**Folding camera quadcopter for beginners**

**Who it is for**
- First-time pilots who buy online, fly at home or in a garden, and carry it in a school bag.
- Our brand ships it in single parcels. Broken propellers, loose batteries and bent arms are what we expect to come back.

**What it must do**
- Hover for 15 minutes on one charge of a removable 3.7 V battery, drawing about 19 W.
- Give full thrust of at least 1.3 times its flying weight at 3.7 V.
- Send 720p video to a phone. The view can be set by hand from level to at least 40° down.
- Fend off a brush with a wall.

**Size and mass**
- Packed with propellers on, within 210 x 160 x 60 mm. Loose accessories pack separately.
- Under 250 g ready to fly, to stay in the lightest drone class.

**Handling and crashes**
- A finger pushes 15 N down or sideways at any rotor: nothing breaks.
- Wall protection takes a 3 N lift at its outermost point.
- The power button takes a 30 N thumb.
- The battery, about 50 g, stays in at 50 g deceleration.
- A blocked propeller stops all motors within 1 s.
- The owner can change a propeller with a small screwdriver.

**Environment**
- Indoors and calm, dry air outdoors, 0 to 40 °C. Household dust, no rain.

**Must work with**
- Our 2.4 GHz handset and phone app.
- Our 5 V micro-USB charging cable.

**Volume and cost**
- 100,000 a year.
- Factory cost of 16 euros at most, for a shop price near 50 euros.

**Design reasoning**

**What the brief asks of four rotors**

I aim for 160 g. My first estimate is higher: body 58 g, battery 50 g and four arms at 18.5 g with guards make 182 g. I size the drives for that. Each rotor then carries 45 gf in hover, and 1.3 times the weight asks for 59 gf each.

Handling sets the structure: 15 N at a rotor, 30 N on the button. The battery's crash load is 0.05 kg x 50 x 9.8 = 25 N.

**Large slow propellers, small cheap motors**

Ideal hover power falls as the propeller grows. A 65 mm propeller fixed straight to a motor needs 120/65 = 1.8 times the power of a 120 mm one, which would spoil the 15 minutes. So the propellers are 120 mm. The rotors stand 142 mm apart across and 132 mm lengthwise, which leaves 12 mm between tips.

Brushless motors could turn these directly, but four of them with their speed controllers don't suit a 16 euro aircraft. I choose brushed coreless motors, 8.5 x 20 mm. They give about 0.65 mN m per ampere. Hover needs an estimated 4.4 mN m at the propeller, or 6.8 A without gears, and the motor's plug is rated at 3 A.

One spur stage solves that: 9 teeth on 48, a ratio of 5.33. At 90% efficiency, 3 A gives 0.65 x 3 x 5.33 x 0.9 = 9.4 mN m. Full throttle should need 6.5 mN m at 7,200 rpm and lift 66 gf per rotor.

The gears are module 0.4 on 11.56 mm centres. The motor stands beside the rotor shaft, in a slotted tower that lets heat out. One moulded pod cap holds both motor and shaft, so no joint between pieces can shift the gear centres. The 2 mm steel shaft runs in two oiled bronze bushes, which suit the price better than ball bearings.

**Folding into a bag**

Fixed arms fail on size. Turned crosswise, the propellers alone span 142 + 120 = 262 mm, and no other angle brings both directions inside the limit.

Folded, the two pods of one side, each 26 mm wide, must lie end to end. With arms swept 28° from the cross axis, hinges at the body's flank, 26 mm out, would need arms of 45/cos 28° = 51 mm and leave room for only 29 mm. I therefore move the hinges outward onto fixed shoulders, 98.7 mm apart along each side. That leaves (98.7 - 26)/2 = 36 mm for each arm, and I use 35 mm. Front arms swing back 117° and rear arms forward 121°, into a waist in the body, with about 2 mm between the pods.

With all propellers turned to the same slant, the packed aircraft measures about 184 x 137 x 51 mm.

**A hinge that stays open in flight**

Each arm ends in a ring on a 5.3 mm journal of the lower shell. The upper shell's screw boss enters the journal, so the hinge pin is held at both ends.

A sliding lock would need another action from a beginner. Instead an acetal finger presses on a lobe of the ring: on one flank when the arm is open, on the other when it is folded. It should hold about 65 mN m, against 9.4 mN m from the drive, and let go at about 135 mN m, or 0.135/0.035 = 3.9 N at the rotor.

The lobe is symmetrical and the finger works either way up, so one arm mould and one finger mould serve all four corners.

**Body and battery in layers**

The battery slides in low from the tail, under a tray that carries the flight board. A hatch on top would have to share the roof with board and button. The pack stands 8 mm out of the tail for finger and thumb.

Its latch barb overlaps the floor by 1.35 mm over a width of 13.6 mm. At 25 N that is 25/18.4 = 1.4 MPa on the barb's face.

The button presses a switch on the flight board. The board spans 23.5 mm between two rows of screws, and cross ribs on the tray carry a hard thumb from there out to the bay's walls.

The video board sits in a vented cover under the belly. The camera turns on two trunnions in the chin, and a foam pad squeezed from 1.6 to 1.05 mm holds its angle.

**Guards that come off**

Fixed guards would defeat the packed size. Each guard is a slim bow on two struts that plugs into the pod's rim, with two barbs behind the bearing tube. A 3 N lift puts 1.5 N on each strut, about 60 mm from its root. That is 90 N mm on a rounded section of 3 x 3.6 mm, or some 17 MPa. Polypropylene takes that and bends before it breaks.

**Materials and moulds**

At 100,000 a year, with many pieces used four times, moulding pays for nearly all the plastic.

- Shells, arms, caps and battery case are ABS, with walls of 1.0 to 1.2 mm. Draft and openings are laid out so that the pieces leave plain two-part moulds.
- Propellers and guards are polypropylene, for knocks.
- The main gear is acetal and the pinion PA6, so that like doesn't run on like.
- The nose insert is smoked polycarbonate, for the lamps behind it.
- The rotor shaft is headed from steel wire, hardened and ground where it runs.
- Foam pads are die cut.

Motors, bushes, cell, camera, video module, connectors and screws are bought.

**Wires through a moving joint**

Two 0.8 mm leads run from each motor down the tower, along a channel in the arm and round the journal. Staying close to the axis keeps their movement small. The rear pairs then lie in forks on the tray, clear of the battery.

The flight board measures each motor's current and holds it to 3 A. That limit alone would miss a propeller blocked at low throttle: at about 0.5 ohm, and with 0.35 V lost in its diode between pulses, a blocked motor reaches 3 A only above (0.5 x 3 + 0.35)/(3.7 + 0.35) = 46% pulse width. So all four must stop if a motor on less than 70% pulse width draws more than 3 A times that width for 0.3 s. The model doesn't have this rule yet: it stops them only when one stays at 3 A on less than 60%. At higher throttle the limit itself trims a blocked motor down into this range.

Armed motors idle at 25%, where the threshold is 0.75 A. A blocked motor draws about (0.25 x 3.7 - 0.75 x 0.35)/0.5 = 1.3 A there, after the drop in its diode. A free one, at some 30% of full speed, draws 0.2 + 2.1 x 0.3^2 = 0.4 A. At 70% a free motor draws about 1.4 A, against a threshold of 2.1 A.

The button mustn't rely on the processor. In the model it still only pulls the reset pin. Its switch is to clock a flip-flop fed straight from the cell, which opens or closes a main transistor in the battery's minus line; both have yet to be added. I choose an N-channel type of at most 3 milliohm at a 2.5 V gate. With all four motors at their limit it gives off 12.4^2 x 0.003 = 0.46 W, and at some 60 K/W on the board's copper it warms by 28 K. At full throttle it drops 9.6 x 0.003 = 0.029 V. That costs about 1% of the thrust, which the 66 gf allow for.

**Assembly and service**

1. Pinion, motor, bushes, shaft and gear go into the pod cap, which is screwed into the arm. The leads drop into the open channel and the arm cover closes it.
2. Camera, chin, detents and arms go into the lower shell, then tray and flight board. The plugs are fitted and the belly cover is closed.
3. The upper shell goes on with twelve screws from below, and the button snaps in from outside.
4. Guards, propellers and battery come last.

One M1.6 screw holds each propeller on a hexagon. Changing a motor means opening the body to reach its plug.

**Check against the brief**

- Hover, 15 minutes: to be tested. 1.6 Ah x 3.7 V = 5.9 Wh, and 5.9/19 W = 18.7 minutes to empty, so the target uses 80% of the cell. A cold or aged cell may give nearer 10. That misses the target at the cold end of the range. A cure takes a larger pack of at least 1.6 x 15/10 x (216/182)^1.5 = 3.1 Ah, its cell 36 x 1.5/1.6 = 34 g heavier, and stronger drives, as thrust would otherwise fall to 4 x 66/216 = 1.22 times the weight. The model that follows still has the 1.6 Ah pack and the present drives. Question to the buyer: may the 15 minutes count for a new cell at room temperature only?
- Thrust, 1.3 times weight: 4 x 66/182 = 1.45 by calculation, to be tested. It falls as the cell empties.
- Video, 720p: met by the chosen module. Tilt: met, 0 to 45° where 40° is asked. The foam's grip is to be tested.
- Packed size: met, 184 x 137 x 51 mm against 210 x 160 x 60 mm, guards off.
- Mass under 250 g: met at the 160 g aimed for, and still at the estimated 182 g.
- 15 N at a rotor: to be tested. I estimate 30 MPa in the hinge ring, and the open stop may yield at its point of contact. Its pressure under 15 x 35 = 525 N mm must be worked out first, and its face enlarged if that is too high. Pushed the folding way, the arm simply gives way.
- Guard, 3 N lift and a brush with a wall: to be tested. The struts bear the lift by calculation, but the plug in the pod is unproven; the stress in its legs and ledges is still to be calculated. A real blow will bend a bow for good; that is the price of slim, light bars.
- Button, 30 N: to be tested.
- Battery at 50 g: 1.4 MPa on the barb, to be tested in a drop.
- Blocked propeller, 1 s: missed in the model below 46% pulse width, where its stop never trips. The new rule must replace it, set to 0.3 s from idle to full throttle. At idle, where the margin is smallest, a blocked motor's 1.3 A stands against a threshold of 0.75 A by calculation. To be tested at every throttle, also with warm motors and a low cell.
- Propeller change: met, one screw.
- Environment: vents and bushes are unsealed, which suits dry use. Dust in the gears is to be tested. For 40 °C, the motors' temperature in their ABS towers needs a calculation and a measurement.
- Handset, app and cable: 2.4 GHz radio, Wi-Fi module and micro-USB socket are provided. Pairing is to be tested.
- Cost, 16 euros: not costed, so not shown; parts, moulding and assembly must be priced before release. Brushed motors, plain bushes and shared moulds for all four corners serve it.

One more trade-off and one open hazard remain. The detent's release varies with friction, by estimate from 3 to 5 N. If a motor's transistor fails shorted, a mere reset of the processor would leave its propeller turning near the hand that reaches for the pack; that is why the button is to open the main transistor, and until it does the danger stands. Should that one fail shorted as well, only pulling the battery stops the propeller.

I won't release the aircraft before the main transistor and the low-throttle stop are in the design and have passed their tests, nor before the buyer has answered on the flight time in the cold.

design.py (build123d, millimetres) builds the pieces and their assembly, and ends with product, the parts list, where each made piece names the folder of its shop programs. Its other words: bodies: what moves as one, the first standing still; joins: how the copies of a body hold; joints: a tree, each at 0 in the pose drawn; after: joints that move first; holds_by: the pair that keeps a setting, or hand, or load; stops: copies that meet at the end of a range; couples: gears, screws, belts and cables; cables: drawn only; order: each copy with the way it comes from, and how far; show: about six seconds of the product at work; comes_out: pulls right out; bends: pressed aside as the other moves; limbs: a latch, tab or flap that bends as part of its piece; yearly: how many are made in a year; spec: the ratings, loads, sizes and flows of such a product; turn: leaves its place by turning; drives: what moves each axis; tools: tool points with their payload; balances: it walks, flies, swims or balances. Part 1 of 3:

FILE: design.py
"""Folding camera quadcopter. The nose points to -y, and the aircraft's left is +x."""

import functools
import math

from build123d import *


# Moulding
WALL = 1.2  # body shells
THIN = 1.0  # pods, ribs and small housings
DRAFT = 0.7  # degrees, on ribs, bosses and pins
SLOPE = math.tan(math.radians(DRAFT))
STEEP = math.tan(math.radians(1.2))  # on long slim pins
UP = (Align.CENTER, Align.CENTER, Align.MIN)

# Tapping screws: diameter, pilot, clearance hole, counterbore, boss
BIG, BIG_PILOT, BIG_CLEAR, BIG_SINK, BIG_BOSS = 1.7, 1.3, 2.0, 3.4, 3.8
SMALL, SMALL_PILOT, SMALL_CLEAR, SMALL_SINK, SMALL_BOSS = 1.4, 1.1, 1.7, 3.0, 3.1

# Axes
ROTOR_X, ROTOR_Y = 71, 66
SWEEP = 28.4  # an open arm's angle from the cross axis
ARM = 35  # pivot to rotor
FOLD_FRONT, FOLD_REAR = 117, 121
CORNERS = {"front left": (1, -1), "rear left": (1, 1), "rear right": (-1, 1), "front right": (-1, -1)}
BLADE_ANGLES = (45, 133, 45, 133)

# Body: half outlines as x, y, corner radius
BELLY, SEAM, VISOR, BROW = 6, 24, 19.5, 29.4  # heights of the underside, the seam, the nose's lower edge and its chamfer
NOSE, CHEST, TAIL = -65.3, -46.5, 64
FLOOR = BELLY + WALL
HOOD = [(17.6, NOSE, 1), (24, -55, 2), (25.6, -46, 6), (26, -13.5, 0.8), (21.3, -3.5, 0.8), (17.8, 25, 20), (14.6, 47.5, 0.8), (3, 60, 1)]
RIDGE = [(14.5, -58, 1), (19.6, -52, 2), (21.6, -45, 6), (22.6, -15, 0.8), (17.6, -8.5, 0.8), (14.4, 24, 20), (10.2, 42.5, 0.8), (1.5, 53, 1)]  # the hood's chamfers, carried on up to RIDGE_Z
HIPS = [(21, -20, 1), (25, -11.6, 1), (24.2, 13, 6), (26.6, 26, 5), (25.3, 45, 20), (22.4, TAIL, 3)]
WAIST = [(20, -20, 1), (23.2, -9.5, 1), (22.7, 10, 6), (26.3, 26, 5), (25.1, 45, 20), (22.3, TAIL - 0.1, 3)]
TUB = [(25.6, CHEST, 3), (26, -13.5, 0.8), *HIPS[1:]]
LEDGE = (25, 26.5)  # heights between which the waist steps in
RIDGE_Z = 38
HOOD_SPINE = [(-72, 31.3), (-55, 34), (-38, 35.6), (-15, 36.4), (11, 36), (30, 34.9), (45, 33.4), (51, 31.9), (57, 28.6), (66, 22)]
DECK_SPINE = [(-24, 31.6), (0, 32), (25, 31.8), (45, 30.7), (57, 29.6), (70, 28.2)]
HOOD_CAMBER, DECK_CAMBER = 92, 90  # radii across
TRIM = [(21.7, 2, 0.35), (25.7, 26, 5), (24.6, 45, 20), (22, 63.5, 3)]
TRIM_INNER = [(15.8, 56.8, 2), (19.6, 36.5, 3), (17.9, 25.3, 0.5)]
TRIM_T = 1.1
TRIM_PEGS, PEG_D = [(21.2, 15), (22, 38), (10, 60.2)], 1.6
FEET = [(24.2, -40, 14.8), (23.4, 34, 8.2)]  # x, y, and the height at which they run into the body
BUTTON_Y, BUTTON_D, BUTTON_STROKE = 11, 10.6, 0.25
BUTTON_SEAT, BUTTON_PLAY = 29, 0.35  # the end of its guide tube, and the play over its barbs, so that no stack of tolerances holds the switch down
BUTTON_CATCH, BUTTON_ROOF, BUTTON_LEG_HALF, BUTTON_BARB, BUTTON_FLEX = BUTTON_SEAT - BUTTON_PLAY, 34.7, 1.5, 0.65, 5  # two legs that snap under the tube
BODY_POSTS, POST_TIES = [(21.7, -22), (21.7, 24)], (3.05, 3.45)  # screw posts and their webs to the wall
LUGS = [(24.6, -28), (22.7, 54)]  # inside of the wall, where the upper shell's lugs locate it

# Shoulders, about the pivot: x along the open arm, y toward the side that it folds to
SHOULDER_HALF, SHOULDER_BOTTOM, SHOULDER_TOP = 7.2, 13.8, 26.5
SHOULDER = [(-24, -SHOULDER_HALF, 1.5), (3.4, -SHOULDER_HALF, 2.5), (7, -3.9, 2), (7, 3.9, 2), (3.4, SHOULDER_HALF, 2.5), (-24, SHOULDER_HALF, 1.5)]
SHOULDER_T = 1.6  # its floor, which ties the open arm's stop to the journal
SHOULDER_FLOOR, SHOULDER_SEAT = SHOULDER_BOTTOM + SHOULDER_T, SHOULDER_BOTTOM + SHOULDER_T - THIN
SHOULDER_BLEND = 2.4  # from its underside into the flank
WINDOW = -12.6  # where the side window begins
JOURNAL_D, JOURNAL_PLAY, SPIGOT_D, POST_SPLIT = 5.3, 0.15, 3.3, 18  # a post of full height, with the upper shell's screw boss inside it
SPIGOT_PLAY = 0.25  # round that boss, so that all four enter however the two shells have shrunk
STOP_D, STOP_Y = 4.2, 4.3  # the screw post that a folded arm meets
RING_R, CAM_R, CAM_TOP, CAM_ANGLE = 4.4, 5.1, 21.3, 62  # the arm's root ring, the lobe on its back, and the slope of the lobe's flanks
NOSE_R, NOSE_PRELOAD, NOSE_ANGLES = 0.5, 0.4, (22, 48)  # the detent's nose: steep on the side that holds the arm open, gentle on the other
NOSE_SEAT = RING_R + 0.1 + NOSE_R  # it sits on a flank, short of the ring, and so presses the arm against its stop
DETENT_TURN = FOLD_FRONT / 2 - 91  # with the nose about half a fold from the lobe's middle, one flank holds the arm open and the other folded
DETENT_H, DETENT_T, DETENT_TIP_T, DETENT_BACK, DETENT_GRIP = 5.7, 2.1, 1.2, -6, 0.04
DETENT_ROOT, DETENT_LUG, DETENT_END = -10, -15.9, -17.3  # along the finger: where it leaves its pocket, and the lug on its tail
DETENT_SEAT = SHOULDER_FLOOR + 0.25  # so that the finger swings clear of the floor
DETENT_Z = DETENT_SEAT + DETENT_H / 2

# Arm and pod, about the rotor: x outward
ARM_HALF, ARM_BOTTOM, ARM_RIM, ARM_TOP = 4.2, SHOULDER_FLOOR + 0.1, 22.7, SEAM - 0.1
OPEN_STOP = -ARM_HALF + SLOPE * (ARM_RIM - SHOULDER_FLOOR) - 0.03  # where the open arm's flank lies, at the shoulder's floor
ARM_SCREW_X, CUFF, CUFF_HALF = -19.8, 1.6, 5.2
POD_R, POD_END, POD_END_HALF, POD_BOTTOM, POD_RIM = 13, -17.5, 7.7, 10.6, 28
CAP_TOP, SPINE_TOP, BOSS_TOP, TOWER_TOP = 29.6, 31.4, 32, 37.8
TOWER_HALF, TOWER_SLOT = 5.3, 2.4  # a little wide, for a wall round the motor that fills
CAP_SCREWS, CAP_SEAT = [(-11.3, 6.9), (-11.3, -6.9)], 21
PLINTH = [(-15.8, -6.1, 1.5), (-9.5, -6.1, 4), (0, -2.8, 0), (0, 2.8, 0), (-9.5, 6.1, 4), (-15.8, 6.1, 1.5)]  # from round the tower to the shaft's boss
VENT_D, VENT_R, MOTOR_VENT_D = 3, 6.5, 5.6  # in the floor, for the motor's cooling air

# Drive: 8520 coreless motor, one spur stage, two 2 x 4 x 3 bushes
MODULE, PINION_TEETH, GEAR_TEETH, PINION_SHIFT, BACKLASH = 0.4, 9, 48, 0.4, 0.08
CENTRES = MODULE * ((PINION_TEETH + GEAR_TEETH) / 2 + PINION_SHIFT)
MOTOR_D, MOTOR_L, MOTOR_SHAFT, MOTOR_REACH, MOTOR_Z = 8.5, 20, 1, 4, 15.7
MOTOR_FLOAT = 0.4  # over the ledge that catches the motor in a crash
PINION_Z, PINION_H, PINION_BORE, PINION_BACKLASH, TOOTH_LEAD = 11, 3.8, 0.97, 0.02, 0.5
GEAR_Z, GEAR_H, GEAR_HUB_D, GEAR_HUB_TOP, GEAR_BORE = 12.3, 2.4, 4, 17.7, 1.72
BUSH_BORE, BUSH_D, BUSH_H, BUSH_PROUD, END_FLOAT, BUSH_GRIP = 2, 4, 3, 0.3, 0.15, 0.03
TUBE_D, TUBE_BOTTOM = 6.4, GEAR_HUB_TOP + END_FLOAT + BUSH_PROUD
SHAFT_D, KNURL_D, HEAD_D, HEX_AF, SHAFT_END = 1.97, 1.8, 3.7, 3.2, GEAR_Z + THIN
SHAFT_HEAD, SHAFT_TOP, SHAFT_THREAD, SHAFT_THREAD_L = BOSS_TOP + BUSH_PROUD + END_FLOAT, 45, 1.6, 4.2
LEAD_D, LEAD_WAY, LEAD_LANE = 0.8, 3.3, 2.5  # motor leads (AWG 26), their place in the tower's corners and either side of the cover's boss

# Propeller: radius, leading edge y and z, trailing edge y and z, camber; z from the hub's top
HUB_TOP, HUB_T, SLEEVE_BOTTOM, SLEEVE_D, RECESS_D = 51, 3.2, 34.8, 5.7, 3.8
BLADE = [(2, 2, -1.2, -2, -3, 0), (9, 4.8, -1.2, -6.5, -6.6, 0.9), (18, 8.2, -1.3, -12.6, -10.7, 2.2), (40, 6.5, -1.7, -8.4, -6.5, 1.4), (60, 4.9, -2.1, -4.8, -3.2, 0.7)]
BLADE_TIP_R = 3
HUB = [(-6.2, -1.7, 1), (0, -3.4, 5), (6.2, -1.7, 1), (6.2, 1.7, 1), (0, 3.4, 5), (-6.2, 1.7, 1)]
BLADE_T, BLADE_EDGE = 1.1, 0.8

# Guard, about the rotor: centre lines as x, y, z
BOW = [(71.6, 0, 34.4), (71.3, 6, 33.8), (70.1, 12.4, 32.2), (68.3, 18.3, 30.4), (66.3, 24, 29.1), (64.3, 30, 28.4), (62.3, 35.5, 28.3), (60.4, 40.6, 28.3),
       (58.7, 46, 28.7), (57.1, 51.3, 30), (55.7, 56.1, 32.2), (54.4, 60.6, 35.3), (53.4, 64, 37.8), (52.9, 65.6, 38.8)]
STRUT = [(10.9, 7.4, 22.6), (13, 9, 22.5), (18, 12.7, 22.3), (24, 16.9, 22.2), (31, 21.5, 22.2), (38, 26, 22.6), (46, 31, 23.6), (53, 35.6, 25.4), (60.2, 40.4, 28.2)]
BOW_W, BOW_H, STRUT_W, STRUT_H = 2.6, 3.2, 3, 3.6
COLLAR_T, COLLAR_ANGLE, COLLAR_WAIST = 2, 47, 23.3
KNUCKLE, KNUCKLE_ANGLE, KNUCKLE_ENDS = (11.8, 14.7, 2), 34.5, (20.3, 27.3)  # the block at each strut's root: radii and half width, its place, its heights
CATCH_X, CATCH_HALF, CATCH_DEPTH, CATCH_ANGLE = -2, 3.35, 0.75, 55  # square shoulders on the bearing tube, and the barbs that hold 10 N behind them
CLIP_ROOT, CLIP_END, CLIP_T, CLIP_LIFT = 9.5, -4.3, 1.55, 4.4  # two prongs
LEG_END, LEG_INNER, LEG_OUTER, LEDGE_Y = -9.2, 6.2, 8.6, 7.5  # two legs that lie on ledges in the pod and between walls of the cap, and take a knock on the bow
KEY_Y, KEY_Z = 7.2, 26.3  # a rebate along their tops, without which they don't pass the cap's keys
GUARD_OFF, GUARD_PLAY = 25, 0.1

# Chin and camera
CHIN = [(20.2, -61, 4.5), (20.2, -50, 2.5), (17, CHEST - 0.2, 1.5)]
CHIN_BOTTOM, CHIN_GAP = 9.6, 6
CHIN_HEEL, CHIN_HEEL_D = (17.2, -58), 5.8  # the round bump at each outer corner
GRILLE_X, GRILLE_PITCH, GRILLE_RIBS, GRILLE_TOP = 7, 1.9, 5, 16.6
CHIN_SCREW, LAMP, LAMP_D = (16, -56.5), (11, -56.5), 3
CAMERA_Y, CAMERA_Z, CAMERA_R, CAMERA_FRONT = -56, 12.7, 5.75, 5.4
CAMERA_SPLIT, CAMERA_BORE, SNOUT, SNOUT_HALF, TRUNNION_D = -1.5, 9.4, 8, 1.6, 2.6
SENSOR, SENSOR_BACK, SENSOR_FRONT, LENS_D = 6.4, -0.3, 3.3, 6  # 720p module
TILT, TILT_MOST = 22, 45  # degrees down: as set, and at the stop
CAMERA_PAD, BAROMETER_FOAM, FOAM_CORNER = (8, 5, 1.6), (6, 6, 6), 1

# Battery and its bay
PACK_HALF, PACK_FRONT, PACK_BOTTOM, PACK_RIM, PACK_TOP = 18.7, -24, FLOOR + 0.05, 19.7, 20.7
PACK_FLOOR, PACK_END, PACK_LEAD_IN = PACK_BOTTOM + THIN, TAIL + 8, 0.7  # its end stands out of the tail, for finger and thumb
BAY_HALF, BAY_TOP, BAY_MOUTH, TRAY_T, TRAY_ENDS = PACK_HALF + 0.2, 21, TAIL - 1.8, 1.1, (-27, 62)
CELL_W, CELL_L, CELL_T, CELL_Y = 34, 56.5, 10, 14
LATCH_ROOT, LATCH_BARB, LATCH_TIP, LATCH_HALF, LATCH_LIFT, LATCH_T = 44.5, 59, 69.5, 7, 7.6, 1.6
BARB_L, BARB_DEPTH, PAD_L, PAD_BOTTOM = 3.6, 1.4, 4.9, 4
TAIL_BEAD = 0.7
LID_SCREWS, LID_SEAT = [(13, -18.3), (14.6, 50.3)], PACK_TOP - 1.4
PLUG_HALF, PLUG_Z, PLUG_H, BLADE_PITCH, SUPPLY_LEAD_D = 6, 12, 5, 5, 2.3
CHARGER_W, CHARGER_L, CHARGER_Y, CHARGER_Z = 32, 17, PACK_END - 9.8, 13.4
CHARGER_SCREW, CHARGE_LAMP = (12.6, CHARGER_Y + 3.3), (7, CHARGER_Y + 4.6)
CHARGER_PADS, CHARGER_PAD_Y = (6, -6, -3), CHARGER_Y - 6.5  # cell plus, cell minus, thermistor

# Boards
BOARD_W, BOARD_L, BOARD_T, BOARD_Y, BOARD_Z = 36, 50, 1, 2, 25.2
BOARD_SCREWS, BOARD_HOLE, BOARD_CORNER = [(14, -1), (14, 22.5)], 1.7, 1.5
MOTOR_SOCKET, MOTOR_PITCH = (7.5, 8.2, 4.2), 2.5  # JST S2B-EH, side entry: width, depth, height
SIGNAL_SOCKET, SIGNAL_PITCH = (7.9, 7.6, 4.8), 2  # JST S3B-PH, side entry
MOTOR_SOCKET_X, LAMP_SOCKET_X, VIDEO_SOCKET_X = (13.3, 5.5, -5.5, -13.3), 4.5, -4.5
SUPPLY_PAD, AERIAL_PAD, BAROMETER = (2.6, -10), (15.3, 11.5), (-12.5, 11.5)
LEAD_FORK = (13, 37, 25)  # on the tray, for the rear motors' leads: x, y and the floor of its slot
HATCH, BELLY_BOTTOM, BELLY_SCREW = (15.4, -43.4, -27.7), 3.6, (19, -35.5)  # opening in the floor: half width, from y, to y
VIDEO_W, VIDEO_L, VIDEO_Y, VIDEO_Z = 28, 14.6, -35.5, 5.6


def both_sides(half):
    """A whole outline from its +x half."""
    return [*half, *((-x, y, r) for x, y, r in reversed(half))]


def pairs(*spots):
    """Each spot and its mirror image across the centre line."""
    return [(side * x, y) for x, y in spots for side in (1, -1)]


def oblong(x0, x1, y0, y1, r=0):
    (x0, x1), (y0, y1) = sorted((x0, x1)), sorted((y0, y1))
    return [(x0, y0, r), (x1, y0, r), (x1, y1, r), (x0, y1, r)]


def outline(corners, z, inset=0):
    """The closed line through corners (x, y, radius), anticlockwise, at height z and moved inward by inset."""
    points, ends, edges = [Vector(x, y, z) for x, y, _ in corners], [], []
    for k, point in enumerate(points):
        a, b = (point - points[k - 1]).normalized(), (points[(k + 1) % len(points)] - point).normalized()
        turn = math.atan2(a.cross(b).Z, a.dot(b))
        inward = Vector(0, 0, 1).cross(a + b).normalized()
        point += inward * (inset / math.cos(turn / 2))
        radius = corners[k][2] and max(corners[k][2] - math.copysign(1, turn) * inset, 0.3)
        run = radius * abs(math.tan(turn / 2))
        ends.append((point - a * run, point + inward * math.copysign(radius / math.cos(turn / 2) - radius, turn), point + b * run))
    for k, (start, middle, end) in enumerate(ends):
        if corners[k][2]:
            edges.append(Edge.make_three_point_arc(start, middle, end))
        edges.append(Edge.make_line(end, ends[(k + 1) % len(ends)][0]))
    return Wire(edges)


def stack(corners, *levels):
    """A loft of one outline through levels (z, inset): draft and chamfers in one feature."""
    return Solid.make_loft([outline(corners, z, inset) for z, inset in levels], ruled=True)


def rib(corners, root, tip):
    """A drafted rib or pocket that has its outline at the tip and grows toward the root."""
    return stack(corners, (root, -SLOPE * abs(tip - root)), (tip, 0))


def pin(x, y, d, root, tip, slope=SLOPE):
    """A drafted boss or core pin, d across at its tip."""
    length = abs(tip - root)
    return Solid.make_cone(d / 2 + slope * length, d / 2, length, Plane((x, y, root), z_dir=(0, 0, tip - root)))


def spigot(x, y, d, root, tip, lead=0.3):
    """A drafted post with a lead-in at its tip."""
    neck = tip - math.copysign(lead, tip - root)
    return pin(x, y, d, root, neck) + pin(x, y, d - 2 * lead, neck, tip, slope=1)


def rod(x, y, d, z0, z1):
    return Solid.make_cylinder(d / 2, abs(z1 - z0), Plane((x, y, min(z0, z1))))


def pilot(x, y, d, mouth, end, drafted=False):
    """A screw's pilot hole or a seat, with its lead-in."""
    hole = pin(x, y, d - 2 * STEEP * (abs(end - mouth) - 2.5), mouth, end, STEEP) if drafted else rod(x, y, d, mouth, end)
    return hole + Solid.make_cone(d / 2 + 0.15, d / 2, 0.3, Plane((x, y, mouth), z_dir=(0, 0, end - mouth)))


def sunk_hole(x, y, d, sink, mouth, seat, end):
    """A screw's clearance hole with its counterbore."""
    return pin(x, y, sink, mouth, seat) + rod(x, y, d, seat, end)


def slab(x0, x1, y0, y1, z0, z1):
    return Solid.extrude(Face(outline(oblong(x0, x1, y0, y1), z0)), (0, 0, z1 - z0))


def crown(spine, camber, lift=0):
    """All that lies under an arc of radius camber, swept along the spine (y, z)."""
    half = 32
    sag = camber - math.sqrt(camber**2 - half**2)
    top = [Vector(-half, y, z + lift - sag) for y, z in spine]
    path = Edge.make_spline(top)
    arc = Edge.make_three_point_arc(top[0], top[0] + Vector(half, 0, sag), top[0] + Vector(2 * half, 0, 0))
    skin = Face.make_surface_from_array_of_points([[path @ (i / 24) + arc @ (j / 8) - top[0] for j in range(9)] for i in range(25)], tol=1e-3)
    return Solid.extrude(skin, (0, 0, -40))


def roof(spine, camber, x, y):
    """The height of a crown over x, y."""
    (y0, z0), (y1, z1) = next((a, b) for a, b in zip(spine, spine[1:]) if y <= b[0])
    return z0 + (z1 - z0) * (y - y0) / (y1 - y0) - x * x / (2 * camber)


def deck(x, y):
    return roof(DECK_SPINE, DECK_CAMBER, x, y)


def hood(x, y):
    return roof(HOOD_SPINE, HOOD_CAMBER, x, y)


def polar(r, degrees):
    return r * math.cos(math.radians(degrees)), r * math.sin(math.radians(degrees))


def heading(corner):
    sx, sy = corner
    return sy * SWEEP if sx > 0 else 180 - sy * SWEEP


def hand(corner):
    """1 where the arm folds anticlockwise and the propeller turns clockwise, seen from above; else -1."""
    return -corner[0] * corner[1]


def fold(corner):
    return FOLD_FRONT if corner[1] < 0 else FOLD_REAR


def at_rotor(corner):
    return Location((corner[0] * ROTOR_X, corner[1] * ROTOR_Y, 0), (0, 0, heading(corner)))


def at_pivot(corner):
    return at_rotor(corner) * Pos(-ARM, 0, 0)


def on_shoulder(shape, corner):
    return at_pivot(corner) * (shape if hand(corner) > 0 else shape.mirror(Plane.XZ))


def on_shoulders(shape):
    return [on_shoulder(shape, corner) for corner in CORNERS.values()]


def at_detent(shape):
    """From the detent's frame to the shoulder's."""
    return Rot(0, 0, DETENT_TURN) * shape


def stop_post(corner):
    """Where the post stands that the arm's flank meets when it is folded."""
    nx, ny = polar(1, fold(corner) + 90)
    return (ARM_HALF + STOP_D / 2 - STOP_Y * ny) / nx, STOP_Y


def shoulder_screws():
    """The pivot and the stop post of each shoulder in turn, in plan."""
    return [tuple((at_pivot(c) * Pos(x, hand(c) * y, 0)).position)[:2] for c in CORNERS.values() for x, y in ((0, 0), stop_post(c))]


def involute_teeth(teeth, shift, backlash, addendum=1):
    """The outline of a spur gear, 20 degrees, with a tooth on +x."""
    pitch, angle = MODULE * teeth / 2, math.radians(20)
    base, tip, root = pitch * math.cos(angle), pitch + MODULE * (addendum + shift), pitch - MODULE * (1.25 - shift)
    involute = lambda a: math.tan(a) - a
    half = lambda r: math.degrees((MODULE * (math.pi / 2 + 2 * shift * math.tan(angle)) - backlash) / (2 * pitch) + involute(angle) - involute(math.acos(min(base / r, 1))))
    start, step, edges = max(base, root), 360 / teeth, []
    flank = (start, (start + tip) / 2, tip)
    for k in range(teeth):
        rising, falling = ([polar(r, k * step + side * half(r)) for r in flank] for side in (-1, 1))
        gap = [polar(root, k * step + half(root)), polar(root, (k + 1) * step - half(root))]
        edges += [Edge.make_three_point_arc(*rising), Edge.make_line(rising[2], falling[2]), Edge.make_three_point_arc(*falling[::-1]), Edge.make_line(*gap)]
        if root < base:
            edges += [Edge.make_line(falling[0], gap[0]), Edge.make_line(gap[1], polar(base, (k + 1) * step - half(base)))]
    return Face(Wire(edges))


# Outer forms


@functools.cache
def hood_form(wall=0):
    """The nose and the raised spine, or the room in them behind a wall."""
    plan, drop = both_sides(HOOD), wall * 0.3
    sides = Solid.make_loft([outline(plan, VISOR - wall, wall - 0.1 if wall else 0.1), outline(plan, SEAM, wall), outline(plan, BROW - drop, wall + 0.1), outline(both_sides(RIDGE), RIDGE_Z - drop, wall)], ruled=True)
    return sides & crown(HOOD_SPINE, HOOD_CAMBER, -wall)


@functools.cache
def deck_form(wall=0):
    """The waist and the low rear deck, or the room in them behind a wall."""
    hips, waist, drop = both_sides(HIPS), both_sides(WAIST), wall * 0.4
    sides = Solid.make_loft([outline(hips, SEAM - wall, wall), outline(hips, LEDGE[0] - drop, wall + 0.03), outline(waist, LEDGE[1] - drop, wall), outline(waist, 36, wall + 0.25)], ruled=True)
    return sides & crown(DECK_SPINE, DECK_CAMBER, -wall)


def tub_form(wall=0):
    """The lower body, or the room in it behind a wall."""
    return stack(both_sides(TUB), (BELLY + wall, 1.9 + wall * 0.4), (BELLY + 1.5 + wall * 0.4, 0.4 + wall), (SEAM + wall, wall))


def shoulder_form(wall=0):
    return stack(SHOULDER, (SHOULDER_BOTTOM + SHOULDER_T * wall / THIN, 0.15 + wall), (SEAM + wall, wall))


def shoulder_blends():
    """A fillet under each shoulder, where it leaves the flank."""
    foot = SHOULDER_BOTTOM - SHOULDER_BLEND
    flare = stack(both_sides(TUB), (foot - 0.5, 0.6), (foot + 0.9, -0.1), (SHOULDER_BOTTOM - 0.6, -0.8), (SHOULDER_BOTTOM + 0.1, -SHOULDER_BLEND))
    return [flare & under for under in on_shoulders(stack(SHOULDER, (foot - 1, 0.3), (SHOULDER_BOTTOM + 0.2, 0.2)))]


def shoulder_window():
    """The side opening that the arm swings through; its outer edge is the stop of the open arm."""
    return stack([(WINDOW, 2, 0), (1, OPEN_STOP, 0), (9, OPEN_STOP, 0), (9, 9, 0), (WINDOW, 9, 0)], (SHOULDER_FLOOR, 0), (SEAM + 1, -SLOPE * (SEAM + 1 - SHOULDER_FLOOR)))


def visor_end(clear):
    """All that lies behind the front faces of the front shoulders, in plan."""
    a, b = ((at_pivot(CORNERS["front left"]) * Pos(x, -SHOULDER_HALF - clear, 0)).position for x in (-22, 0))
    return [(-b.X, b.Y, 0), (-a.X, a.Y, 0), (a.X, a.Y, 0), (b.X, b.Y, 0), (b.X, 80, 0), (-b.X, 80, 0)]


def sector(angle, z0, z1):
    """The opening in a pod's rim that takes the guard's collar."""
    (x0, y0), (x1, y1) = polar(POD_R - 3, angle), polar(POD_R + 3, angle)
    return stack([(x0, -y0, 0), (x1, -y1, 0), (POD_R + 3, -y1, 0), (POD_R + 3, y1, 0), (x1, y1, 0), (x0, y0, 0)], (z0, 0), (z1, -SLOPE * (z1 - z0)))


def pod_outline(z, inset=0):
    """A circle about the rotor, drawn out to a flat end behind the motor."""
    turn = math.atan2(POD_END_HALF, POD_END) - math.acos(POD_R / math.hypot(POD_END, POD_END_HALF))
    nose = POD_R + 0.01
    corner_y = (POD_R - nose * math.cos(turn)) / math.sin(turn)
    straight = outline([(POD_END, POD_END_HALF, 1.6), (POD_END, -POD_END_HALF, 1.6), (nose, -corner_y, 0), (nose, corner_y, 0)], z, inset).edges()
    a, flat, b = straight[:3]
    r = POD_R - inset
    left, right = (Vector(r * math.cos(turn), side * r * math.sin(turn), z) for side in (1, -1))
    return Wire([a, flat, b, Edge.make_line(b @ 1, right), Edge.make_three_point_arc(right, (r, 0, z), left), Edge.make_line(left, a @ 0)])


def pod_form(*levels):
    return Solid.make_loft([pod_outline(z, inset) for z, inset in levels], ruled=True)


def blade_row(r):
    a, b = next(((a, b) for a, b in zip(BLADE, BLADE[1:]) if r <= b[0]), BLADE[-2:])
    return [u + (v - u) * (r - a[0]) / (b[0] - a[0]) for u, v in zip(a, b)]


def blade_rows():
    """The blade table at even steps, its corners eased, from inside the hub to past the tip."""
    return [[sum(column) / 5 for column in zip(*(blade_row(r + k) for k in (-2, -1, 0, 1, 2)))] for r in range(2, 63, 4)]


def camber_line(row, thick=0):
    """Points along a blade section from the leading to the trailing edge: its middle, or with thick = 1 or -1 its top or underside."""
    r, lead_y, lead_z, trail_y, trail_z, camber = row
    points = []
    for u in (0, 0.2, 0.4, 0.6, 0.8, 1):
        bulge = 4 * u * (1 - u)
        slope = (trail_z - lead_z + 4 * camber * (1 - 2 * u)) / (trail_y - lead_y)
        depth = (BLADE_EDGE + (BLADE_T - BLADE_EDGE + 1.5 / (r + 2)) * bulge) * math.hypot(1, slope)
        points.append(Vector(r, lead_y + (trail_y - lead_y) * u, lead_z + (trail_z - lead_z) * u + camber * bulge + thick * depth / 2))
    return points


@functools.cache
def blade_form():
    sections, (tip, lead, _, trail, *_) = [], BLADE[-1]
    for row in blade_rows():
        top, under = camber_line(row, 1), camber_line(row, -1)[::-1]
        sections.append(Wire([Edge.make_spline(top, parameters=list(range(6))), Edge.make_line(top[-1], under[0]), Edge.make_spline(under, parameters=list(range(6))), Edge.make_line(under[-1], top[0])]))
    plan = [(0, trail - 40, 0), (tip, trail + 1.2, BLADE_TIP_R), (tip, lead - 1.2, BLADE_TIP_R), (0, lead + 40, 0)]
    return Solid.make_loft(sections) & Solid.extrude(Face(outline(plan, -14)), (0, 0, 16))


def bar(line, width, height, steps, taper=lambda u: 1):
    """A flat-faced bar with round edges along a centre line; its sections stand upright, so that it leaves the mould."""
    path, sections = Edge.make_spline(line), []
    quarter = [(0, -1), (0.46, -0.99), (0.84, -0.86), (0.97, -0.47)]
    half = [*quarter, (1, 0), *((u, -v) for u, v in quarter[:0:-1])]
    ring = [*half, *((-u, -v) for u, v in half)]
    for k in range(steps + 1):
        at, way, size = path @ (k / steps), path % (k / steps), taper(k / steps)
        across = Vector(-way.Y, way.X, 0)
        side, up = across.normalized() * (size * width / 2), Vector(0, 0, size * height / 2 / across.length)
        sections.append(Wire([Edge.make_spline([at + side * u + up * v for u, v in ring], periodic=True, parameters=list(range(len(ring) + 1)))]))
    return Solid.make_loft(sections)


def bow_line():
    return [*((x, -y, z) for x, y, z in reversed(BOW[1:])), *BOW]


def button_form(clear=0):
    """The button's round, with the tab that keeps it from turning."""
    tab = oblong(-1.1 - clear, 1.1 + clear, BUTTON_Y, BUTTON_Y + BUTTON_D / 2 + 1.2 + clear, 0.4)
    return pin(0, BUTTON_Y, BUTTON_D + 2 * clear, BUTTON_CATCH, RIDGE_Z) + rib(tab, BUTTON_CATCH, RIDGE_Z)


def button_slots():
    """What frees the button's two legs from its skirt."""
    spans = [(BUTTON_Y + side * BUTTON_LEG_HALF, BUTTON_Y + side * (BUTTON_LEG_HALF + 1.1), BUTTON_Y + side * BUTTON_D) for side in (1, -1)]
    return [rib(oblong(-BUTTON_D, BUTTON_D, y0, y1), BUTTON_CATCH, BUTTON_ROOF - 0.1) + slab(-BUTTON_D, BUTTON_D, (y0 + y1) / 2, y2, BUTTON_CATCH, BUTTON_SEAT + 2.5) for y0, y1, y2 in spans]


def foam_pocket():
    """Grips the barometer's foam under the hood; the rib in it presses the foam on to the board."""
    (x, y), half, top = BAROMETER, BAROMETER_FOAM[0] / 2 - 0.15, BOARD_Z + BOARD_T + BAROMETER_FOAM[2] - 0.6
    plan, mouth = oblong(x - half, x + half, y - half, y + half, FOAM_CORNER), top - 2.6
    walls = stack(plan, (mouth, -THIN), (RIDGE_Z, -THIN - 0.1)) - stack(plan, (mouth, -0.3), (mouth + 0.4, 0), (RIDGE_Z, 0.1))
    return (walls + rib(oblong(x - half - 0.3, x + half + 0.3, y - 0.45, y + 0.45), RIDGE_Z, top)) & hood_form(WALL / 2)


def locating_lug(x, y):
    side, top = math.copysign(1, x), (BROW + 0.3 if y < 0 else deck(x, y) - 0.6)
    return rib(oblong(x - side * 1.4, x - side * 0.25, y - 0.5, y + 0.5), top, SEAM - 1.6) + rib(oblong(x - side, x + side * 0.4, y - 0.45, y + 0.45), top - 0.3, SEAM + 0.1)


def bulkhead_notch(y0, y1, top):
    """The seat of a battery connector in a cross wall."""
    return stack(oblong(-PLUG_HALF - 0.15, PLUG_HALF + 0.15, y0, y1), (PLUG_Z, 0), (top, -SLOPE * (top - PLUG_Z)))


def tail_opening():
    return rib(oblong(-BAY_HALF, BAY_HALF, TAIL - 3, TAIL + 1), SEAM + 1, FLOOR)


def cable_notch():
    """The camera cable's way through the back of the chin and the front of the body."""
    return rib(oblong(-3.5, 3.5, CHEST - 2.2, CHEST + 2), SEAM, CHIN_BOTTOM + 1.2)


def trunnion_slots():
    """Open at the top, for the camera to drop in; its pad presses it to the bottom."""
    r, z = TRUNNION_D / 2 + 0.1, CAMERA_Z + 0.07
    with BuildPart() as slots:
        with BuildSketch(Plane.YZ):
            with BuildLine():
                ThreePointArc((CAMERA_Y - r, z), (CAMERA_Y, z - r), (CAMERA_Y + r, z))
                Polyline((CAMERA_Y + r, z), (CAMERA_Y + r + 0.2, VISOR), (CAMERA_Y - r - 0.2, VISOR), (CAMERA_Y - r, z))
            make_face()
        extrude(amount=CHIN_GAP + 2, both=True)
    return slots.part


def pack_notches():
    """Openings for the blade socket in front and the micro-USB B socket behind."""
    return [bulkhead_notch(PACK_FRONT - 1, PACK_FRONT + 2, PACK_RIM + 1), rib(oblong(-4.4, 4.4, PACK_END - 2, PACK_END + 1), PACK_RIM + 1, CHARGER_Z + 0.4)]


# Body


@functools.cache
def make_upper_shell():
    cap = stack(SHOULDER, (SEAM, 0), (SEAM + 0.5, 0.02), (SHOULDER_TOP, 2))
    under_cap = stack(SHOULDER, (POST_SPLIT - 1, 0), (SEAM, 0), (SHOULDER_TOP - 0.5, 2))
    recess = stack(oblong(-24, 3, -4.4, 4.4, 2), (SEAM - 1, -0.7), (SHOULDER_TOP - WALL, 0.2))
    with BuildPart() as shell:
        add(hood_form())
        add(stack(visor_end(0.15), (VISOR - 1, -0.1), (SEAM, 0)), mode=Mode.SUBTRACT)
        add([deck_form(), *on_shoulders(cap)])
        add([hood_form(WALL), deck_form(WALL), *on_shoulders(recess)], mode=Mode.SUBTRACT)
        # Tongue over the battery, lugs that locate the shell, pads on the detents, thrust faces and spigots at the pivots, upper halves of the stop posts,
        # screw bosses, the button's guide tube and the foam's pocket
        ceiling = SHOULDER_TOP - WALL + 0.1
        add([stack(oblong(-PACK_HALF, PACK_HALF, TAIL - WALL, TAIL), (BAY_TOP, 0.35), (BAY_TOP + 0.4, 0.06), (SEAM, 0.02)),
             *(locating_lug(x, y) for x, y in pairs(*LUGS)),
             *on_shoulders(at_detent(rib(oblong(DETENT_LUG, DETENT_LUG + 2, DETENT_BACK, DETENT_BACK + THIN), ceiling, DETENT_SEAT + DETENT_H + 0.1))),
             *on_shoulders(pin(0, 0, JOURNAL_D + 2.4, ceiling, SEAM) + spigot(0, 0, SPIGOT_D, SEAM, POST_SPLIT + 0.05)),
             *(on_shoulder(pin(*stop_post(c), STOP_D - 0.2, ceiling, POST_SPLIT, STEEP) & under_cap, c) for c in CORNERS.values()),
             *(pin(x, y, BIG_BOSS, (hood if y < 0 else deck)(x, y) - 0.65, BAY_TOP + TRAY_T) for x, y in pairs(*BODY_POSTS)),
             pin(0, BUTTON_Y, BUTTON_D + 2.5, hood(0, BUTTON_Y) - 0.8, BUTTON_SEAT),
             foam_pocket()])
        # Pilot holes, the button's opening and holes for the trim's pegs
        add([*(pilot(x, y, BIG_PILOT, POST_SPLIT, SHOULDER_TOP - WALL, drafted=True) for x, y in shoulder_screws()),
             *(pilot(x, y, BIG_PILOT, BAY_TOP + TRAY_T, (hood if y < 0 else deck)(x, y) - 1.6, drafted=True) for x, y in pairs(*BODY_POSTS)),
             button_form(0.2),
             *(rod(x, y, PEG_D + 0.1, deck(x, y) - 2, deck(x, y) + 1) for x, y in pairs(*TRIM_PEGS))], mode=Mode.SUBTRACT)
    return shell.part


@functools.cache
def make_lower_shell():
    hatch_half, hatch_front, hatch_rear = HATCH
    shelf, pocket_top = VISOR + WALL, DETENT_SEAT + DETENT_H - 1
    feet = [stack(oblong(x - 2.5, x + 2.5, y - 4.4, y + 4.4, 1.6), (0, 1.3), (0.5, 0.8), (top, 0.8 - top / 13)) for half_x, y, top in FEET for x in (half_x, -half_x)]
    nose_plate = stack(both_sides(HOOD), (VISOR, WALL + 0.2), (shelf, WALL + 0.15)) & slab(-30, 30, NOSE, CHEST + 0.9, VISOR, shelf)
    buttress = rib(oblong(-0.3, 9, -9, 1 - ARM_HALF), SHOULDER_BOTTOM, SEAM + 2) - pin(0, 0, 2 * CAM_R + 0.2, SEAM + 2, SHOULDER_BOTTOM)  # left solid behind the open arm's stop
    with BuildPart() as shell:
        add([tub_form(), *on_shoulders(shoulder_form()), *shoulder_blends(), *feet, nose_plate])
        add([tub_form(WALL), *on_shoulders(shoulder_form(THIN) - buttress), *on_shoulders(shoulder_window()), rib(oblong(-20, 20, CHEST - 1, CHEST + 2), SEAM + 1, shelf)], mode=Mode.SUBTRACT)
        add(rib(oblong(-BAY_HALF - 0.8, BAY_HALF + 0.8, LATCH_BARB - BARB_L - 4, BAY_MOUTH - 0.1, 1), BELLY + 0.1, BELLY - TAIL_BEAD))  # stiffens the floor round the latch
        # Shoulders: detent blocks, journals and stop posts inside, and rings round their screw heads below
        add([*(block - tub_form(WALL) for block in on_shoulders(detent_block(pocket_top))),
             *on_shoulders(spigot(0, 0, JOURNAL_D, SHOULDER_FLOOR - 0.1, SEAM) - spigot_seat()),
             *(pin(x, y, STOP_D, SHOULDER_FLOOR - 0.1, POST_SPLIT) for x, y in shoulder_screws()[1::2]),
             *(pin(x, y, BIG_SINK + 2, SHOULDER_BOTTOM + 0.1, SHOULDER_SEAT - (2.4 if k % 2 else 1.5)) for k, (x, y) in enumerate(shoulder_screws()))])
        # Battery bay's side ribs and bulkhead, screw posts and bosses, keepers for the camera's trunnions and its tilt stop
        add([*(rib(oblong(side * (BAY_HALF + 0.17), side * (BAY_HALF + 0.17 + WALL), PACK_FRONT - 0.6, TAIL - 9), FLOOR - 0.1, BAY_TOP) for side in (1, -1)),
             rib(oblong(-BAY_HALF - 0.8, BAY_HALF + 0.8, PACK_FRONT - THIN, PACK_FRONT - 0.03), FLOOR - 0.1, BAY_TOP),
             *(pin(x, y, BIG_SINK + 1.9, FLOOR - 0.1, BAY_TOP) for x, y in pairs(*BODY_POSTS)),
             *(rib(oblong(side * x, side * (x + tie), y - 1.6, y + 1.6), FLOOR + 0.1, BAY_TOP) for (x, y), tie in zip(BODY_POSTS, POST_TIES) for side in (1, -1)),
             *(pin(x, y, SMALL_BOSS, FLOOR - 0.1, BELLY + 4) for x, y in pairs(BELLY_SCREW)),
             *(rib(oblong(side * (CHIN_GAP + 0.15), side * (CHIN_GAP + 1.15), CAMERA_Y - 1.1, CAMERA_Y + 1.1), VISOR + 0.1, CAMERA_Z + TRUNNION_D / 2 + 0.25) for side in (1, -1)),
             rib(oblong(-1, 1, CAMERA_Y - CAMERA_FRONT, CAMERA_Y - 3.5), VISOR + 0.1, CAMERA_Z + CAMERA_R)])
        # Detent pockets, plug seat, tail opening with its lead-in, latch window, belly opening and the camera cable's notch
        add([*on_shoulders(detent_pocket(pocket_top + 1)),
             bulkhead_notch(PACK_FRONT - 3, PACK_FRONT + 1, BAY_TOP + 1),
             tail_opening(),
             slab(0.2 - BAY_HALF, BAY_HALF - 0.2, BAY_MOUTH, TAIL + 1, BELLY - 1, FLOOR + 1),
             bay_lead_in(),
             slab(-LATCH_HALF - 0.2, LATCH_HALF + 0.2, LATCH_BARB - BARB_L - 0.8, LATCH_BARB + 0.3, BELLY - 1, FLOOR + 1),
             stack(oblong(-hatch_half, hatch_half, hatch_front, hatch_rear, 1), (BELLY - 1, 0), (FLOOR + 0.5, 0)),
             cable_notch()], mode=Mode.SUBTRACT)
        add([plug_keeper(), plug_keeper().mirror(Plane.YZ)])
        # Holes for screws and lamps
        add([*(sunk_hole(x, y, BIG_CLEAR, BIG_SINK, SHOULDER_BOTTOM - 3, SHOULDER_SEAT, CAM_TOP) for x, y in shoulder_screws()),
             *(sunk_hole(x, y, BIG_CLEAR, BIG_SINK, BELLY - 1, BAY_TOP - WALL, BAY_TOP + 1) for x, y in pairs(*BODY_POSTS)),
             *(pilot(x, y, SMALL_PILOT, BELLY, BELLY + 5) for x, y in pairs(BELLY_SCREW)),
             *(rod(x, y, SMALL_CLEAR, VISOR - 1, shelf + 1) for x, y in pairs(CHIN_SCREW)),
             *(rod(x, y, LAMP_D + 0.1, VISOR - 1, shelf + 1) for x, y in pairs(LAMP))], mode=Mode.SUBTRACT)
    return shell.part


def plug_keeper():
    """A hook on the bulkhead round the battery plug's flange, which takes the push of the pack going in."""
    lip, side, end, y = PLUG_HALF + 0.25, PLUG_HALF + 1.5, PLUG_HALF + 2.6, PACK_FRONT - 2.4
    return rib([(lip, y - THIN, 0), (end, y - THIN, 0), (end, PACK_FRONT - 0.5, 0), (side, PACK_FRONT - 0.5, 0), (side, y, 0), (lip, y, 0)], FLOOR - 0.1, PLUG_Z + PLUG_H)


def spigot_seat():
    """The bore in a journal that takes the upper shell's screw boss."""
    return pin(0, 0, SPIGOT_D + SPIGOT_PLAY, SEAM + 0.1, POST_SPLIT)


def bay_lead_in():
    return across([(BAY_MOUTH - 1, FLOOR), (BAY_MOUTH + 0.5, FLOOR - 1.2), (BAY_MOUTH + 0.5, FLOOR)], BAY_HALF - 0.2)


def across(points, half):
    """A profile (y, z), drawn out to both sides of the centre line."""
    return Solid.extrude(Face(Wire.make_polygon([(-half, y, z) for y, z in points])), (2 * half, 0, 0))


def detent_block(top):
    """A cored buttress behind the detent's root, tied round its tail to the shoulder's wall."""
    middle, tie, end = DETENT_BACK + DETENT_T / 2, DETENT_LUG + 1.5, DETENT_END - 1.1
    plan = [(DETENT_ROOT, -11.2, 0), (DETENT_ROOT, middle, 0), (tie, middle, 0), (tie, -1.3, 0), (end, -3.75, 0), (end, -8.2, 0)]
    core = [(DETENT_ROOT - 1.1, -9.6, 0.4), (DETENT_ROOT - 1.1, DETENT_BACK - WALL, 0.4), (tie, DETENT_BACK - WALL, 0.4), (tie, -8.5, 0.4)]
    return at_detent(rib(plan, SHOULDER_FLOOR - 0.1, top) - rib(core, top, SHOULDER_FLOOR))


def detent_pocket(top):
    """The slot that grips the detent's tail and its lug."""
    back, face, end, lug = DETENT_BACK + DETENT_GRIP, DETENT_BACK + DETENT_T - DETENT_GRIP, DETENT_END + DETENT_GRIP, DETENT_LUG - DETENT_GRIP
    return at_detent(rib([(end, back - 1.2, 0), (lug, back - 1.2, 0), (lug, back, 0), (DETENT_ROOT + 0.3, back, 0), (DETENT_ROOT + 0.3, face, 0), (end, face, 0)], top, DETENT_SEAT))


def trim_plan():
    mirrored = lambda half: [(-x, y, r) for x, y, r in reversed(half)]
    return [*TRIM, *mirrored(TRIM), *mirrored(TRIM_INNER), *TRIM_INNER]


@functools.cache
def make_rear_trim():
    with BuildPart() as trim:
        add(stack(trim_plan(), (22, 0), (36, 0)))
        add(crown(DECK_SPINE, DECK_CAMBER, TRIM_T), mode=Mode.INTERSECT)
        chamfer(max(trim.faces(), key=lambda face: face.center().Z).edges(), 0.3)
        add(crown(DECK_SPINE, DECK_CAMBER, 0.03), mode=Mode.SUBTRACT)
        for x, y in pairs(*TRIM_PEGS):
            add(rod(x, y, PEG_D, deck(x, y) - 1.9, deck(x, y) + 0.5))
    return trim.part


@functools.cache
def make_power_button():
    """Snaps in from outside, once the body is shut."""
    r, tip = BUTTON_D / 2, BUTTON_CATCH - 1.2
    with BuildPart() as button:
        with BuildSketch(Plane.XZ.offset(-BUTTON_Y)):  # barbs, hollow, legs, stem and webs
            Polygon((r - 0.85, tip), (r, tip), (r + BUTTON_BARB, BUTTON_CATCH - 0.25), (r + BUTTON_BARB, BUTTON_CATCH), (r - 0.88, BUTTON_CATCH), align=None)
        revolve(axis=Axis((0, BUTTON_Y, 0), (0, 0, 1)))
        add(rib(oblong(-BUTTON_D, BUTTON_D, BUTTON_Y - BUTTON_LEG_HALF + 0.1, BUTTON_Y + BUTTON_LEG_HALF - 0.1), BUTTON_CATCH, tip), mode=Mode.INTERSECT)
        add(button_form() - button_slots())
        add(crown(HOOD_SPINE, HOOD_CAMBER, 0.1), mode=Mode.INTERSECT)
        add(pin(0, BUTTON_Y, BUTTON_D - 1.9, BUTTON_CATCH, BUTTON_ROOF), mode=Mode.SUBTRACT)
        add(pin(0, BUTTON_Y, 2, BUTTON_ROOF + 0.1, BOARD_Z + BOARD_T + 5))
        web = rib(oblong(0.6 - r, r - 0.6, -THIN / 2, THIN / 2), BUTTON_ROOF + 0.1, BUTTON_ROOF - 3)
        add([Location((0, BUTTON_Y, 0), (0, 0, angle)) * web for angle in (48, -48)])
    return button.part


def camera_gap():
    return rib(oblong(-CHIN_GAP, CHIN_GAP, NOSE, CHEST - 1.6), VISOR + 2, CHIN_BOTTOM - 1)


def chin_form(wall=0):
    """The two lamp cups either side of the camera, or the rooms in them."""
    tub = stack(both_sides(CHIN), (CHIN_BOTTOM + wall, 1.4 + wall * 0.65), (CHIN_BOTTOM + 2.2 + wall * 0.3, 0.12 + wall), (VISOR + wall, wall))
    return tub - (rib(oblong(-CHIN_GAP - wall - 0.15, CHIN_GAP + wall + 0.15, NOSE, CHEST + 1), CHIN_BOTTOM - 1, VISOR + 2) if wall else camera_gap())


@functools.cache
def make_nose_insert():
    front = CHIN[0][1]
    with BuildPart() as insert:
        add(chin_form())
        for side in (1, -1):
            for k in range(GRILLE_RIBS):
                x = side * (GRILLE_X + k * GRILLE_PITCH)
                add(rib(oblong(x - 0.35, x + 0.35, front - 0.4, front + 0.9), VISOR, CHIN_BOTTOM + 1.9))
            add(rib(oblong(side * (CHIN_GAP + 0.3), side * CHIN_HEEL[0], front - 0.55, front + 0.9, 0.3), VISOR, GRILLE_TOP))  # plain band over the ribs
        for x, y in pairs(CHIN_HEEL):
            add(pin(x, y, CHIN_HEEL_D, VISOR, CHIN_BOTTOM + 0.6))
            add(Solid.make_cone(CHIN_HEEL_D / 2, CHIN_HEEL_D / 2 - 1, 0.9, Plane((x, y, CHIN_BOTTOM + 0.6), z_dir=(0, 0, -1))))
        add(chin_form(WALL), mode=Mode.SUBTRACT)
        # Bridge behind the camera, screw bosses, trunnion slots and cable notch
        add(slab(-CHIN_GAP - 1, CHIN_GAP + 1, CHEST - 3.2, CHEST - 1.3, CHIN_BOTTOM, CHIN_BOTTOM + WALL))
        for x, y in pairs(CHIN_SCREW):
            add(pin(x, y, SMALL_BOSS, CHIN_BOTTOM + 1.1, VISOR))
            add(pilot(x, y, SMALL_PILOT, VISOR, VISOR - 6), mode=Mode.SUBTRACT)
        add([trunnion_slots(), cable_notch()], mode=Mode.SUBTRACT)
    return insert.part


@functools.cache
def make_belly_cover():
    """A vented tray that carries the video board."""
    half, front, rear = HATCH
    plan = oblong(-half - WALL, half + WALL, front - WALL, rear + WALL, 2)
    with BuildPart() as cover:
        add(stack(plan, (BELLY_BOTTOM, 0.6), (BELLY_BOTTOM + 0.6, 0.03), (BELLY, 0)))
        with BuildSketch(Plane.XY.offset(BELLY)):
            with Locations((0, BELLY_SCREW[1])):
                SlotCenterToCenter(2 * BELLY_SCREW[0], 4.6)
        extrude(amount=-WALL)
        add(stack(plan, (BELLY_BOTTOM + WALL, WALL + 0.1), (BELLY + 1, WALL)), mode=Mode.SUBTRACT)
        for side in (1, -1):
            add(rib(oblong(side * 10, side * 12.5, VIDEO_Y - 6, VIDEO_Y + 6), BELLY_BOTTOM + 1.1, VIDEO_Z))
            for y in (VIDEO_Y - 5, VIDEO_Y + 5):  # lugs that enter the opening and locate the board
                add(rib(oblong(side * (VIDEO_W / 2 + 0.15), side * (half - 0.15), y - 1.5, y + 1.5), BELLY_BOTTOM + 1.1, FLOOR))
        with BuildSketch(Plane.XY.offset(BELLY_BOTTOM)):
            with Locations((0, VIDEO_Y)), GridLocations(2.8, 0, 7, 1):
                SlotOverall(11, 1.2, rotation=90)
            with Locations(*pairs(BELLY_SCREW)):
                Circle(SMALL_CLEAR / 2)
        extrude(amount=BELLY - BELLY_BOTTOM, mode=Mode.SUBTRACT)
    return cover.part

@functools.cache
def make_board_tray():
    """Roof of the battery bay, shut wherever leads lie on it, which carries the flight board and traps the battery plug."""
    top = BAY_TOP + TRAY_T
    with BuildPart() as tray:
        with BuildSketch(Plane.XY.offset(BAY_TOP)):
            with Locations((0, sum(TRAY_ENDS) / 2)):
                RectangleRounded(2 * (BAY_HALF + 1.1), TRAY_ENDS[1] - TRAY_ENDS[0], 2)
            for x, y in BODY_POSTS:
                with Locations((0, y)):
                    SlotCenterToCenter(2 * x, 4.6)
            for _, y in BOARD_SCREWS:
                with Locations((0, y - 11.7)):
                    RectangleRounded(22, 15.4, 3, mode=Mode.SUBTRACT)
            with Locations(*pairs((7, TRAY_ENDS[1] - 8))):
                RectangleRounded(11, 11, 3, mode=Mode.SUBTRACT)
            with Locations(*pairs(*BODY_POSTS)):
                Circle(BIG_CLEAR / 2, mode=Mode.SUBTRACT)
        extrude(amount=TRAY_T)
        add(rib(oblong(-PLUG_HALF + 0.1, PLUG_HALF - 0.1, PACK_FRONT - 1.15, PACK_FRONT - 0.25), BAY_TOP + 0.1, PLUG_Z + PLUG_H))
        for side in (1, -1):
            add(rib(oblong(side * 14, side * 18, PACK_FRONT - 2.3, PACK_FRONT - 1.3), BAY_TOP + 0.1, BAY_TOP - 2))
            x, y, z = LEAD_FORK
            add(rib(oblong(side * (x - 0.5), side * (x + 0.5), y - 2.2, y + 2.2), top - 0.1, z + 3))
            add(stack(oblong(side * (x - 1), side * (x + 1), y - LEAD_D, y + LEAD_D), (z, 0), (z + 2.6, -0.05), (z + 3, -0.4)), mode=Mode.SUBTRACT)
        for _, y in BOARD_SCREWS:  # cross ribs that lead a thumb on the button out to the bay's walls
            add(rib(oblong(-BAY_HALF - 0.9, BAY_HALF + 0.9, y - 0.6, y + 0.6), top - 0.1, BOARD_Z - 0.3))
        for x, y in pairs(*BOARD_SCREWS):
            add(pin(x, y, SMALL_BOSS + 0.3, top, BOARD_Z))
            add(pilot(x, y, SMALL_PILOT, BOARD_Z, BAY_TOP), mode=Mode.SUBTRACT)
    return tray.part


# Arms and drives, about the rotor axis


def beam_plan(end):
    return [(1.2 - ARM, -3, 0), (2.4 - ARM, -ARM_HALF, 0), (end, -ARM_HALF, 0), (end, ARM_HALF, 0), (2.4 - ARM, ARM_HALF, 0), (1.2 - ARM, 3, 0)]


def arm_room(wall):
    """The cup and the cable channel."""
    cup = pod_form((POD_BOTTOM + wall, wall + 0.22), (POD_RIM + 1, wall - 0.01))
    return cup + rib(oblong(4.4 - ARM, POD_END + 2, wall + 0.1 - ARM_HALF, ARM_HALF - wall - 0.1), ARM_RIM + 1, ARM_BOTTOM + wall)


def lobe_outline(z, inset=0):
    """The lobe on the back of the root ring. Each flank touches the seated nose of the detent at one end of the fold."""
    seat, normal = Vector(*polar(NOSE_SEAT, 270 + DETENT_TURN), z), Vector(*polar(1, 270 + DETENT_TURN + CAM_ANGLE))
    touch, along = seat - normal * (NOSE_R + inset), Vector(normal.Y, -normal.X)
    foot = touch - along * touch.dot(along)
    at_radius = lambda r: foot + along * math.sqrt(r * r - foot.X**2 - foot.Y**2)
    root, knee, crest = at_radius(RING_R - 0.9), at_radius(CAM_R - inset - 0.1), at_radius(CAM_R - inset).rotate(Axis.Z, -2)
    opposite = lambda p: Vector(p.X, -p.Y, z)
    run = [opposite(crest), opposite(knee), opposite(root), root, knee, crest]
    return Wire([*(Edge.make_line(a, b) for a, b in zip(run, run[1:])), Edge.make_three_point_arc(crest, (inset - CAM_R, 0, z), opposite(crest))])


def root_ring():
    """Ring and lobe about the pivot, their lower edge chamfered to push the detent aside as the arm goes on."""
    levels = (ARM_BOTTOM, 0.55), (ARM_BOTTOM + 0.6, SLOPE * (CAM_TOP - ARM_BOTTOM)), (CAM_TOP, 0)
    ring = Solid.make_loft([Wire.make_circle(RING_R - inset, Plane.XY.offset(z)) for z, inset in levels], ruled=True)
    return ring + Solid.make_loft([lobe_outline(z, inset) for z, inset in levels], ruled=True)


def journal_bore(mouth):
    """Tapered like the journal, with a lead-in from below."""
    d = JOURNAL_D + JOURNAL_PLAY
    return pin(-ARM, 0, d, mouth, SEAM) + pin(-ARM, 0, d, mouth, mouth + 0.35, slope=1)


@functools.cache
def make_arm():
    with BuildPart() as arm:
        add(pod_form((POD_BOTTOM, 0.6), (POD_BOTTOM + 0.5, 0.15), (ARM_RIM, 0), (POD_RIM, 0.07)))
        add(stack(beam_plan(POD_END + 0.6), (ARM_BOTTOM, SLOPE * (ARM_RIM - ARM_BOTTOM)), (ARM_RIM, 0)))
        add(rib(oblong(POD_END - CUFF, POD_END + 0.6, -CUFF_HALF, CUFF_HALF), ARM_RIM, ARM_BOTTOM - 0.6))
        add(pin(ARM_SCREW_X, 0, SMALL_SINK + 1.9, ARM_BOTTOM + 0.1, POD_BOTTOM + 0.8))
        add(pin(POD_R - 1.1, 0, 2.6, ARM_RIM, POD_BOTTOM + 0.2))  # rib and landing pip
        add(spigot(POD_R - 1.25, 0, 2.9, POD_BOTTOM + 0.9, POD_BOTTOM - 1.2, lead=0.45))
        # Root ring
        add(slab(-ARM - 5, 4.5 - ARM, -6, 6, CAM_TOP, ARM_RIM), mode=Mode.SUBTRACT)
        add(Pos(-ARM, 0, 0) * root_ring())
        add(journal_bore(ARM_BOTTOM), mode=Mode.SUBTRACT)
        add(arm_room(THIN), mode=Mode.SUBTRACT)
        add(sector(COLLAR_ANGLE, ARM_RIM, POD_RIM + 1), mode=Mode.SUBTRACT)
        add(rib(oblong(POD_END - 1, POD_END + 2, -ARM_HALF - 0.15, ARM_HALF + 0.15), POD_RIM + 1, ARM_RIM), mode=Mode.SUBTRACT)
        # Ledges under the motor and the guard's legs, a divider that holds the leads clear of the cover's boss, vents and screw posts
        floor = POD_BOTTOM + THIN
        add(rib(oblong(POD_END + 0.8, -CENTRES - 3, -0.6, 0.6), floor - 0.1, MOTOR_Z - MOTOR_FLOAT))
        divider = LEAD_LANE - LEAD_D / 2 - 0.15
        add(stack(oblong(ARM_SCREW_X - 3.1, ARM_SCREW_X - 2.1, -divider, divider), (ARM_BOTTOM + THIN - 0.1, -0.07), (ARM_RIM - 1.2, 0), (ARM_RIM - 0.8, 0.25)))
        for side in (1, -1):
            ledge = [(LEG_END, LEDGE_Y), (LEG_END + 1.5, LEDGE_Y), (LEG_END + 1.5, 10.4), (LEG_END, 9.9)]
            add(stack([(x, side * y, 0) for x, y in ledge[::side]], (floor - 0.1, -0.14), (ARM_RIM - 0.6, 0), (ARM_RIM, 0.3)))
        add([rod(-CENTRES, 0, MOTOR_VENT_D, POD_BOTTOM, floor), *(rod(*polar(VENT_R, angle), VENT_D, POD_BOTTOM, floor) for angle in range(45, 360, 90))], mode=Mode.SUBTRACT)
        for x, y in CAP_SCREWS:
            add(pin(x, y, SMALL_SINK + 1.8, floor - 0.1, CAP_SEAT))
            add(sunk_hole(x, y, SMALL_CLEAR, SMALL_SINK - 0.1, POD_BOTTOM, CAP_SEAT - THIN, CAP_SEAT), mode=Mode.SUBTRACT)
        add(sunk_hole(ARM_SCREW_X, 0, SMALL_CLEAR, SMALL_SINK, POD_BOTTOM, ARM_BOTTOM, ARM_BOTTOM + THIN), mode=Mode.SUBTRACT)
    return arm.part
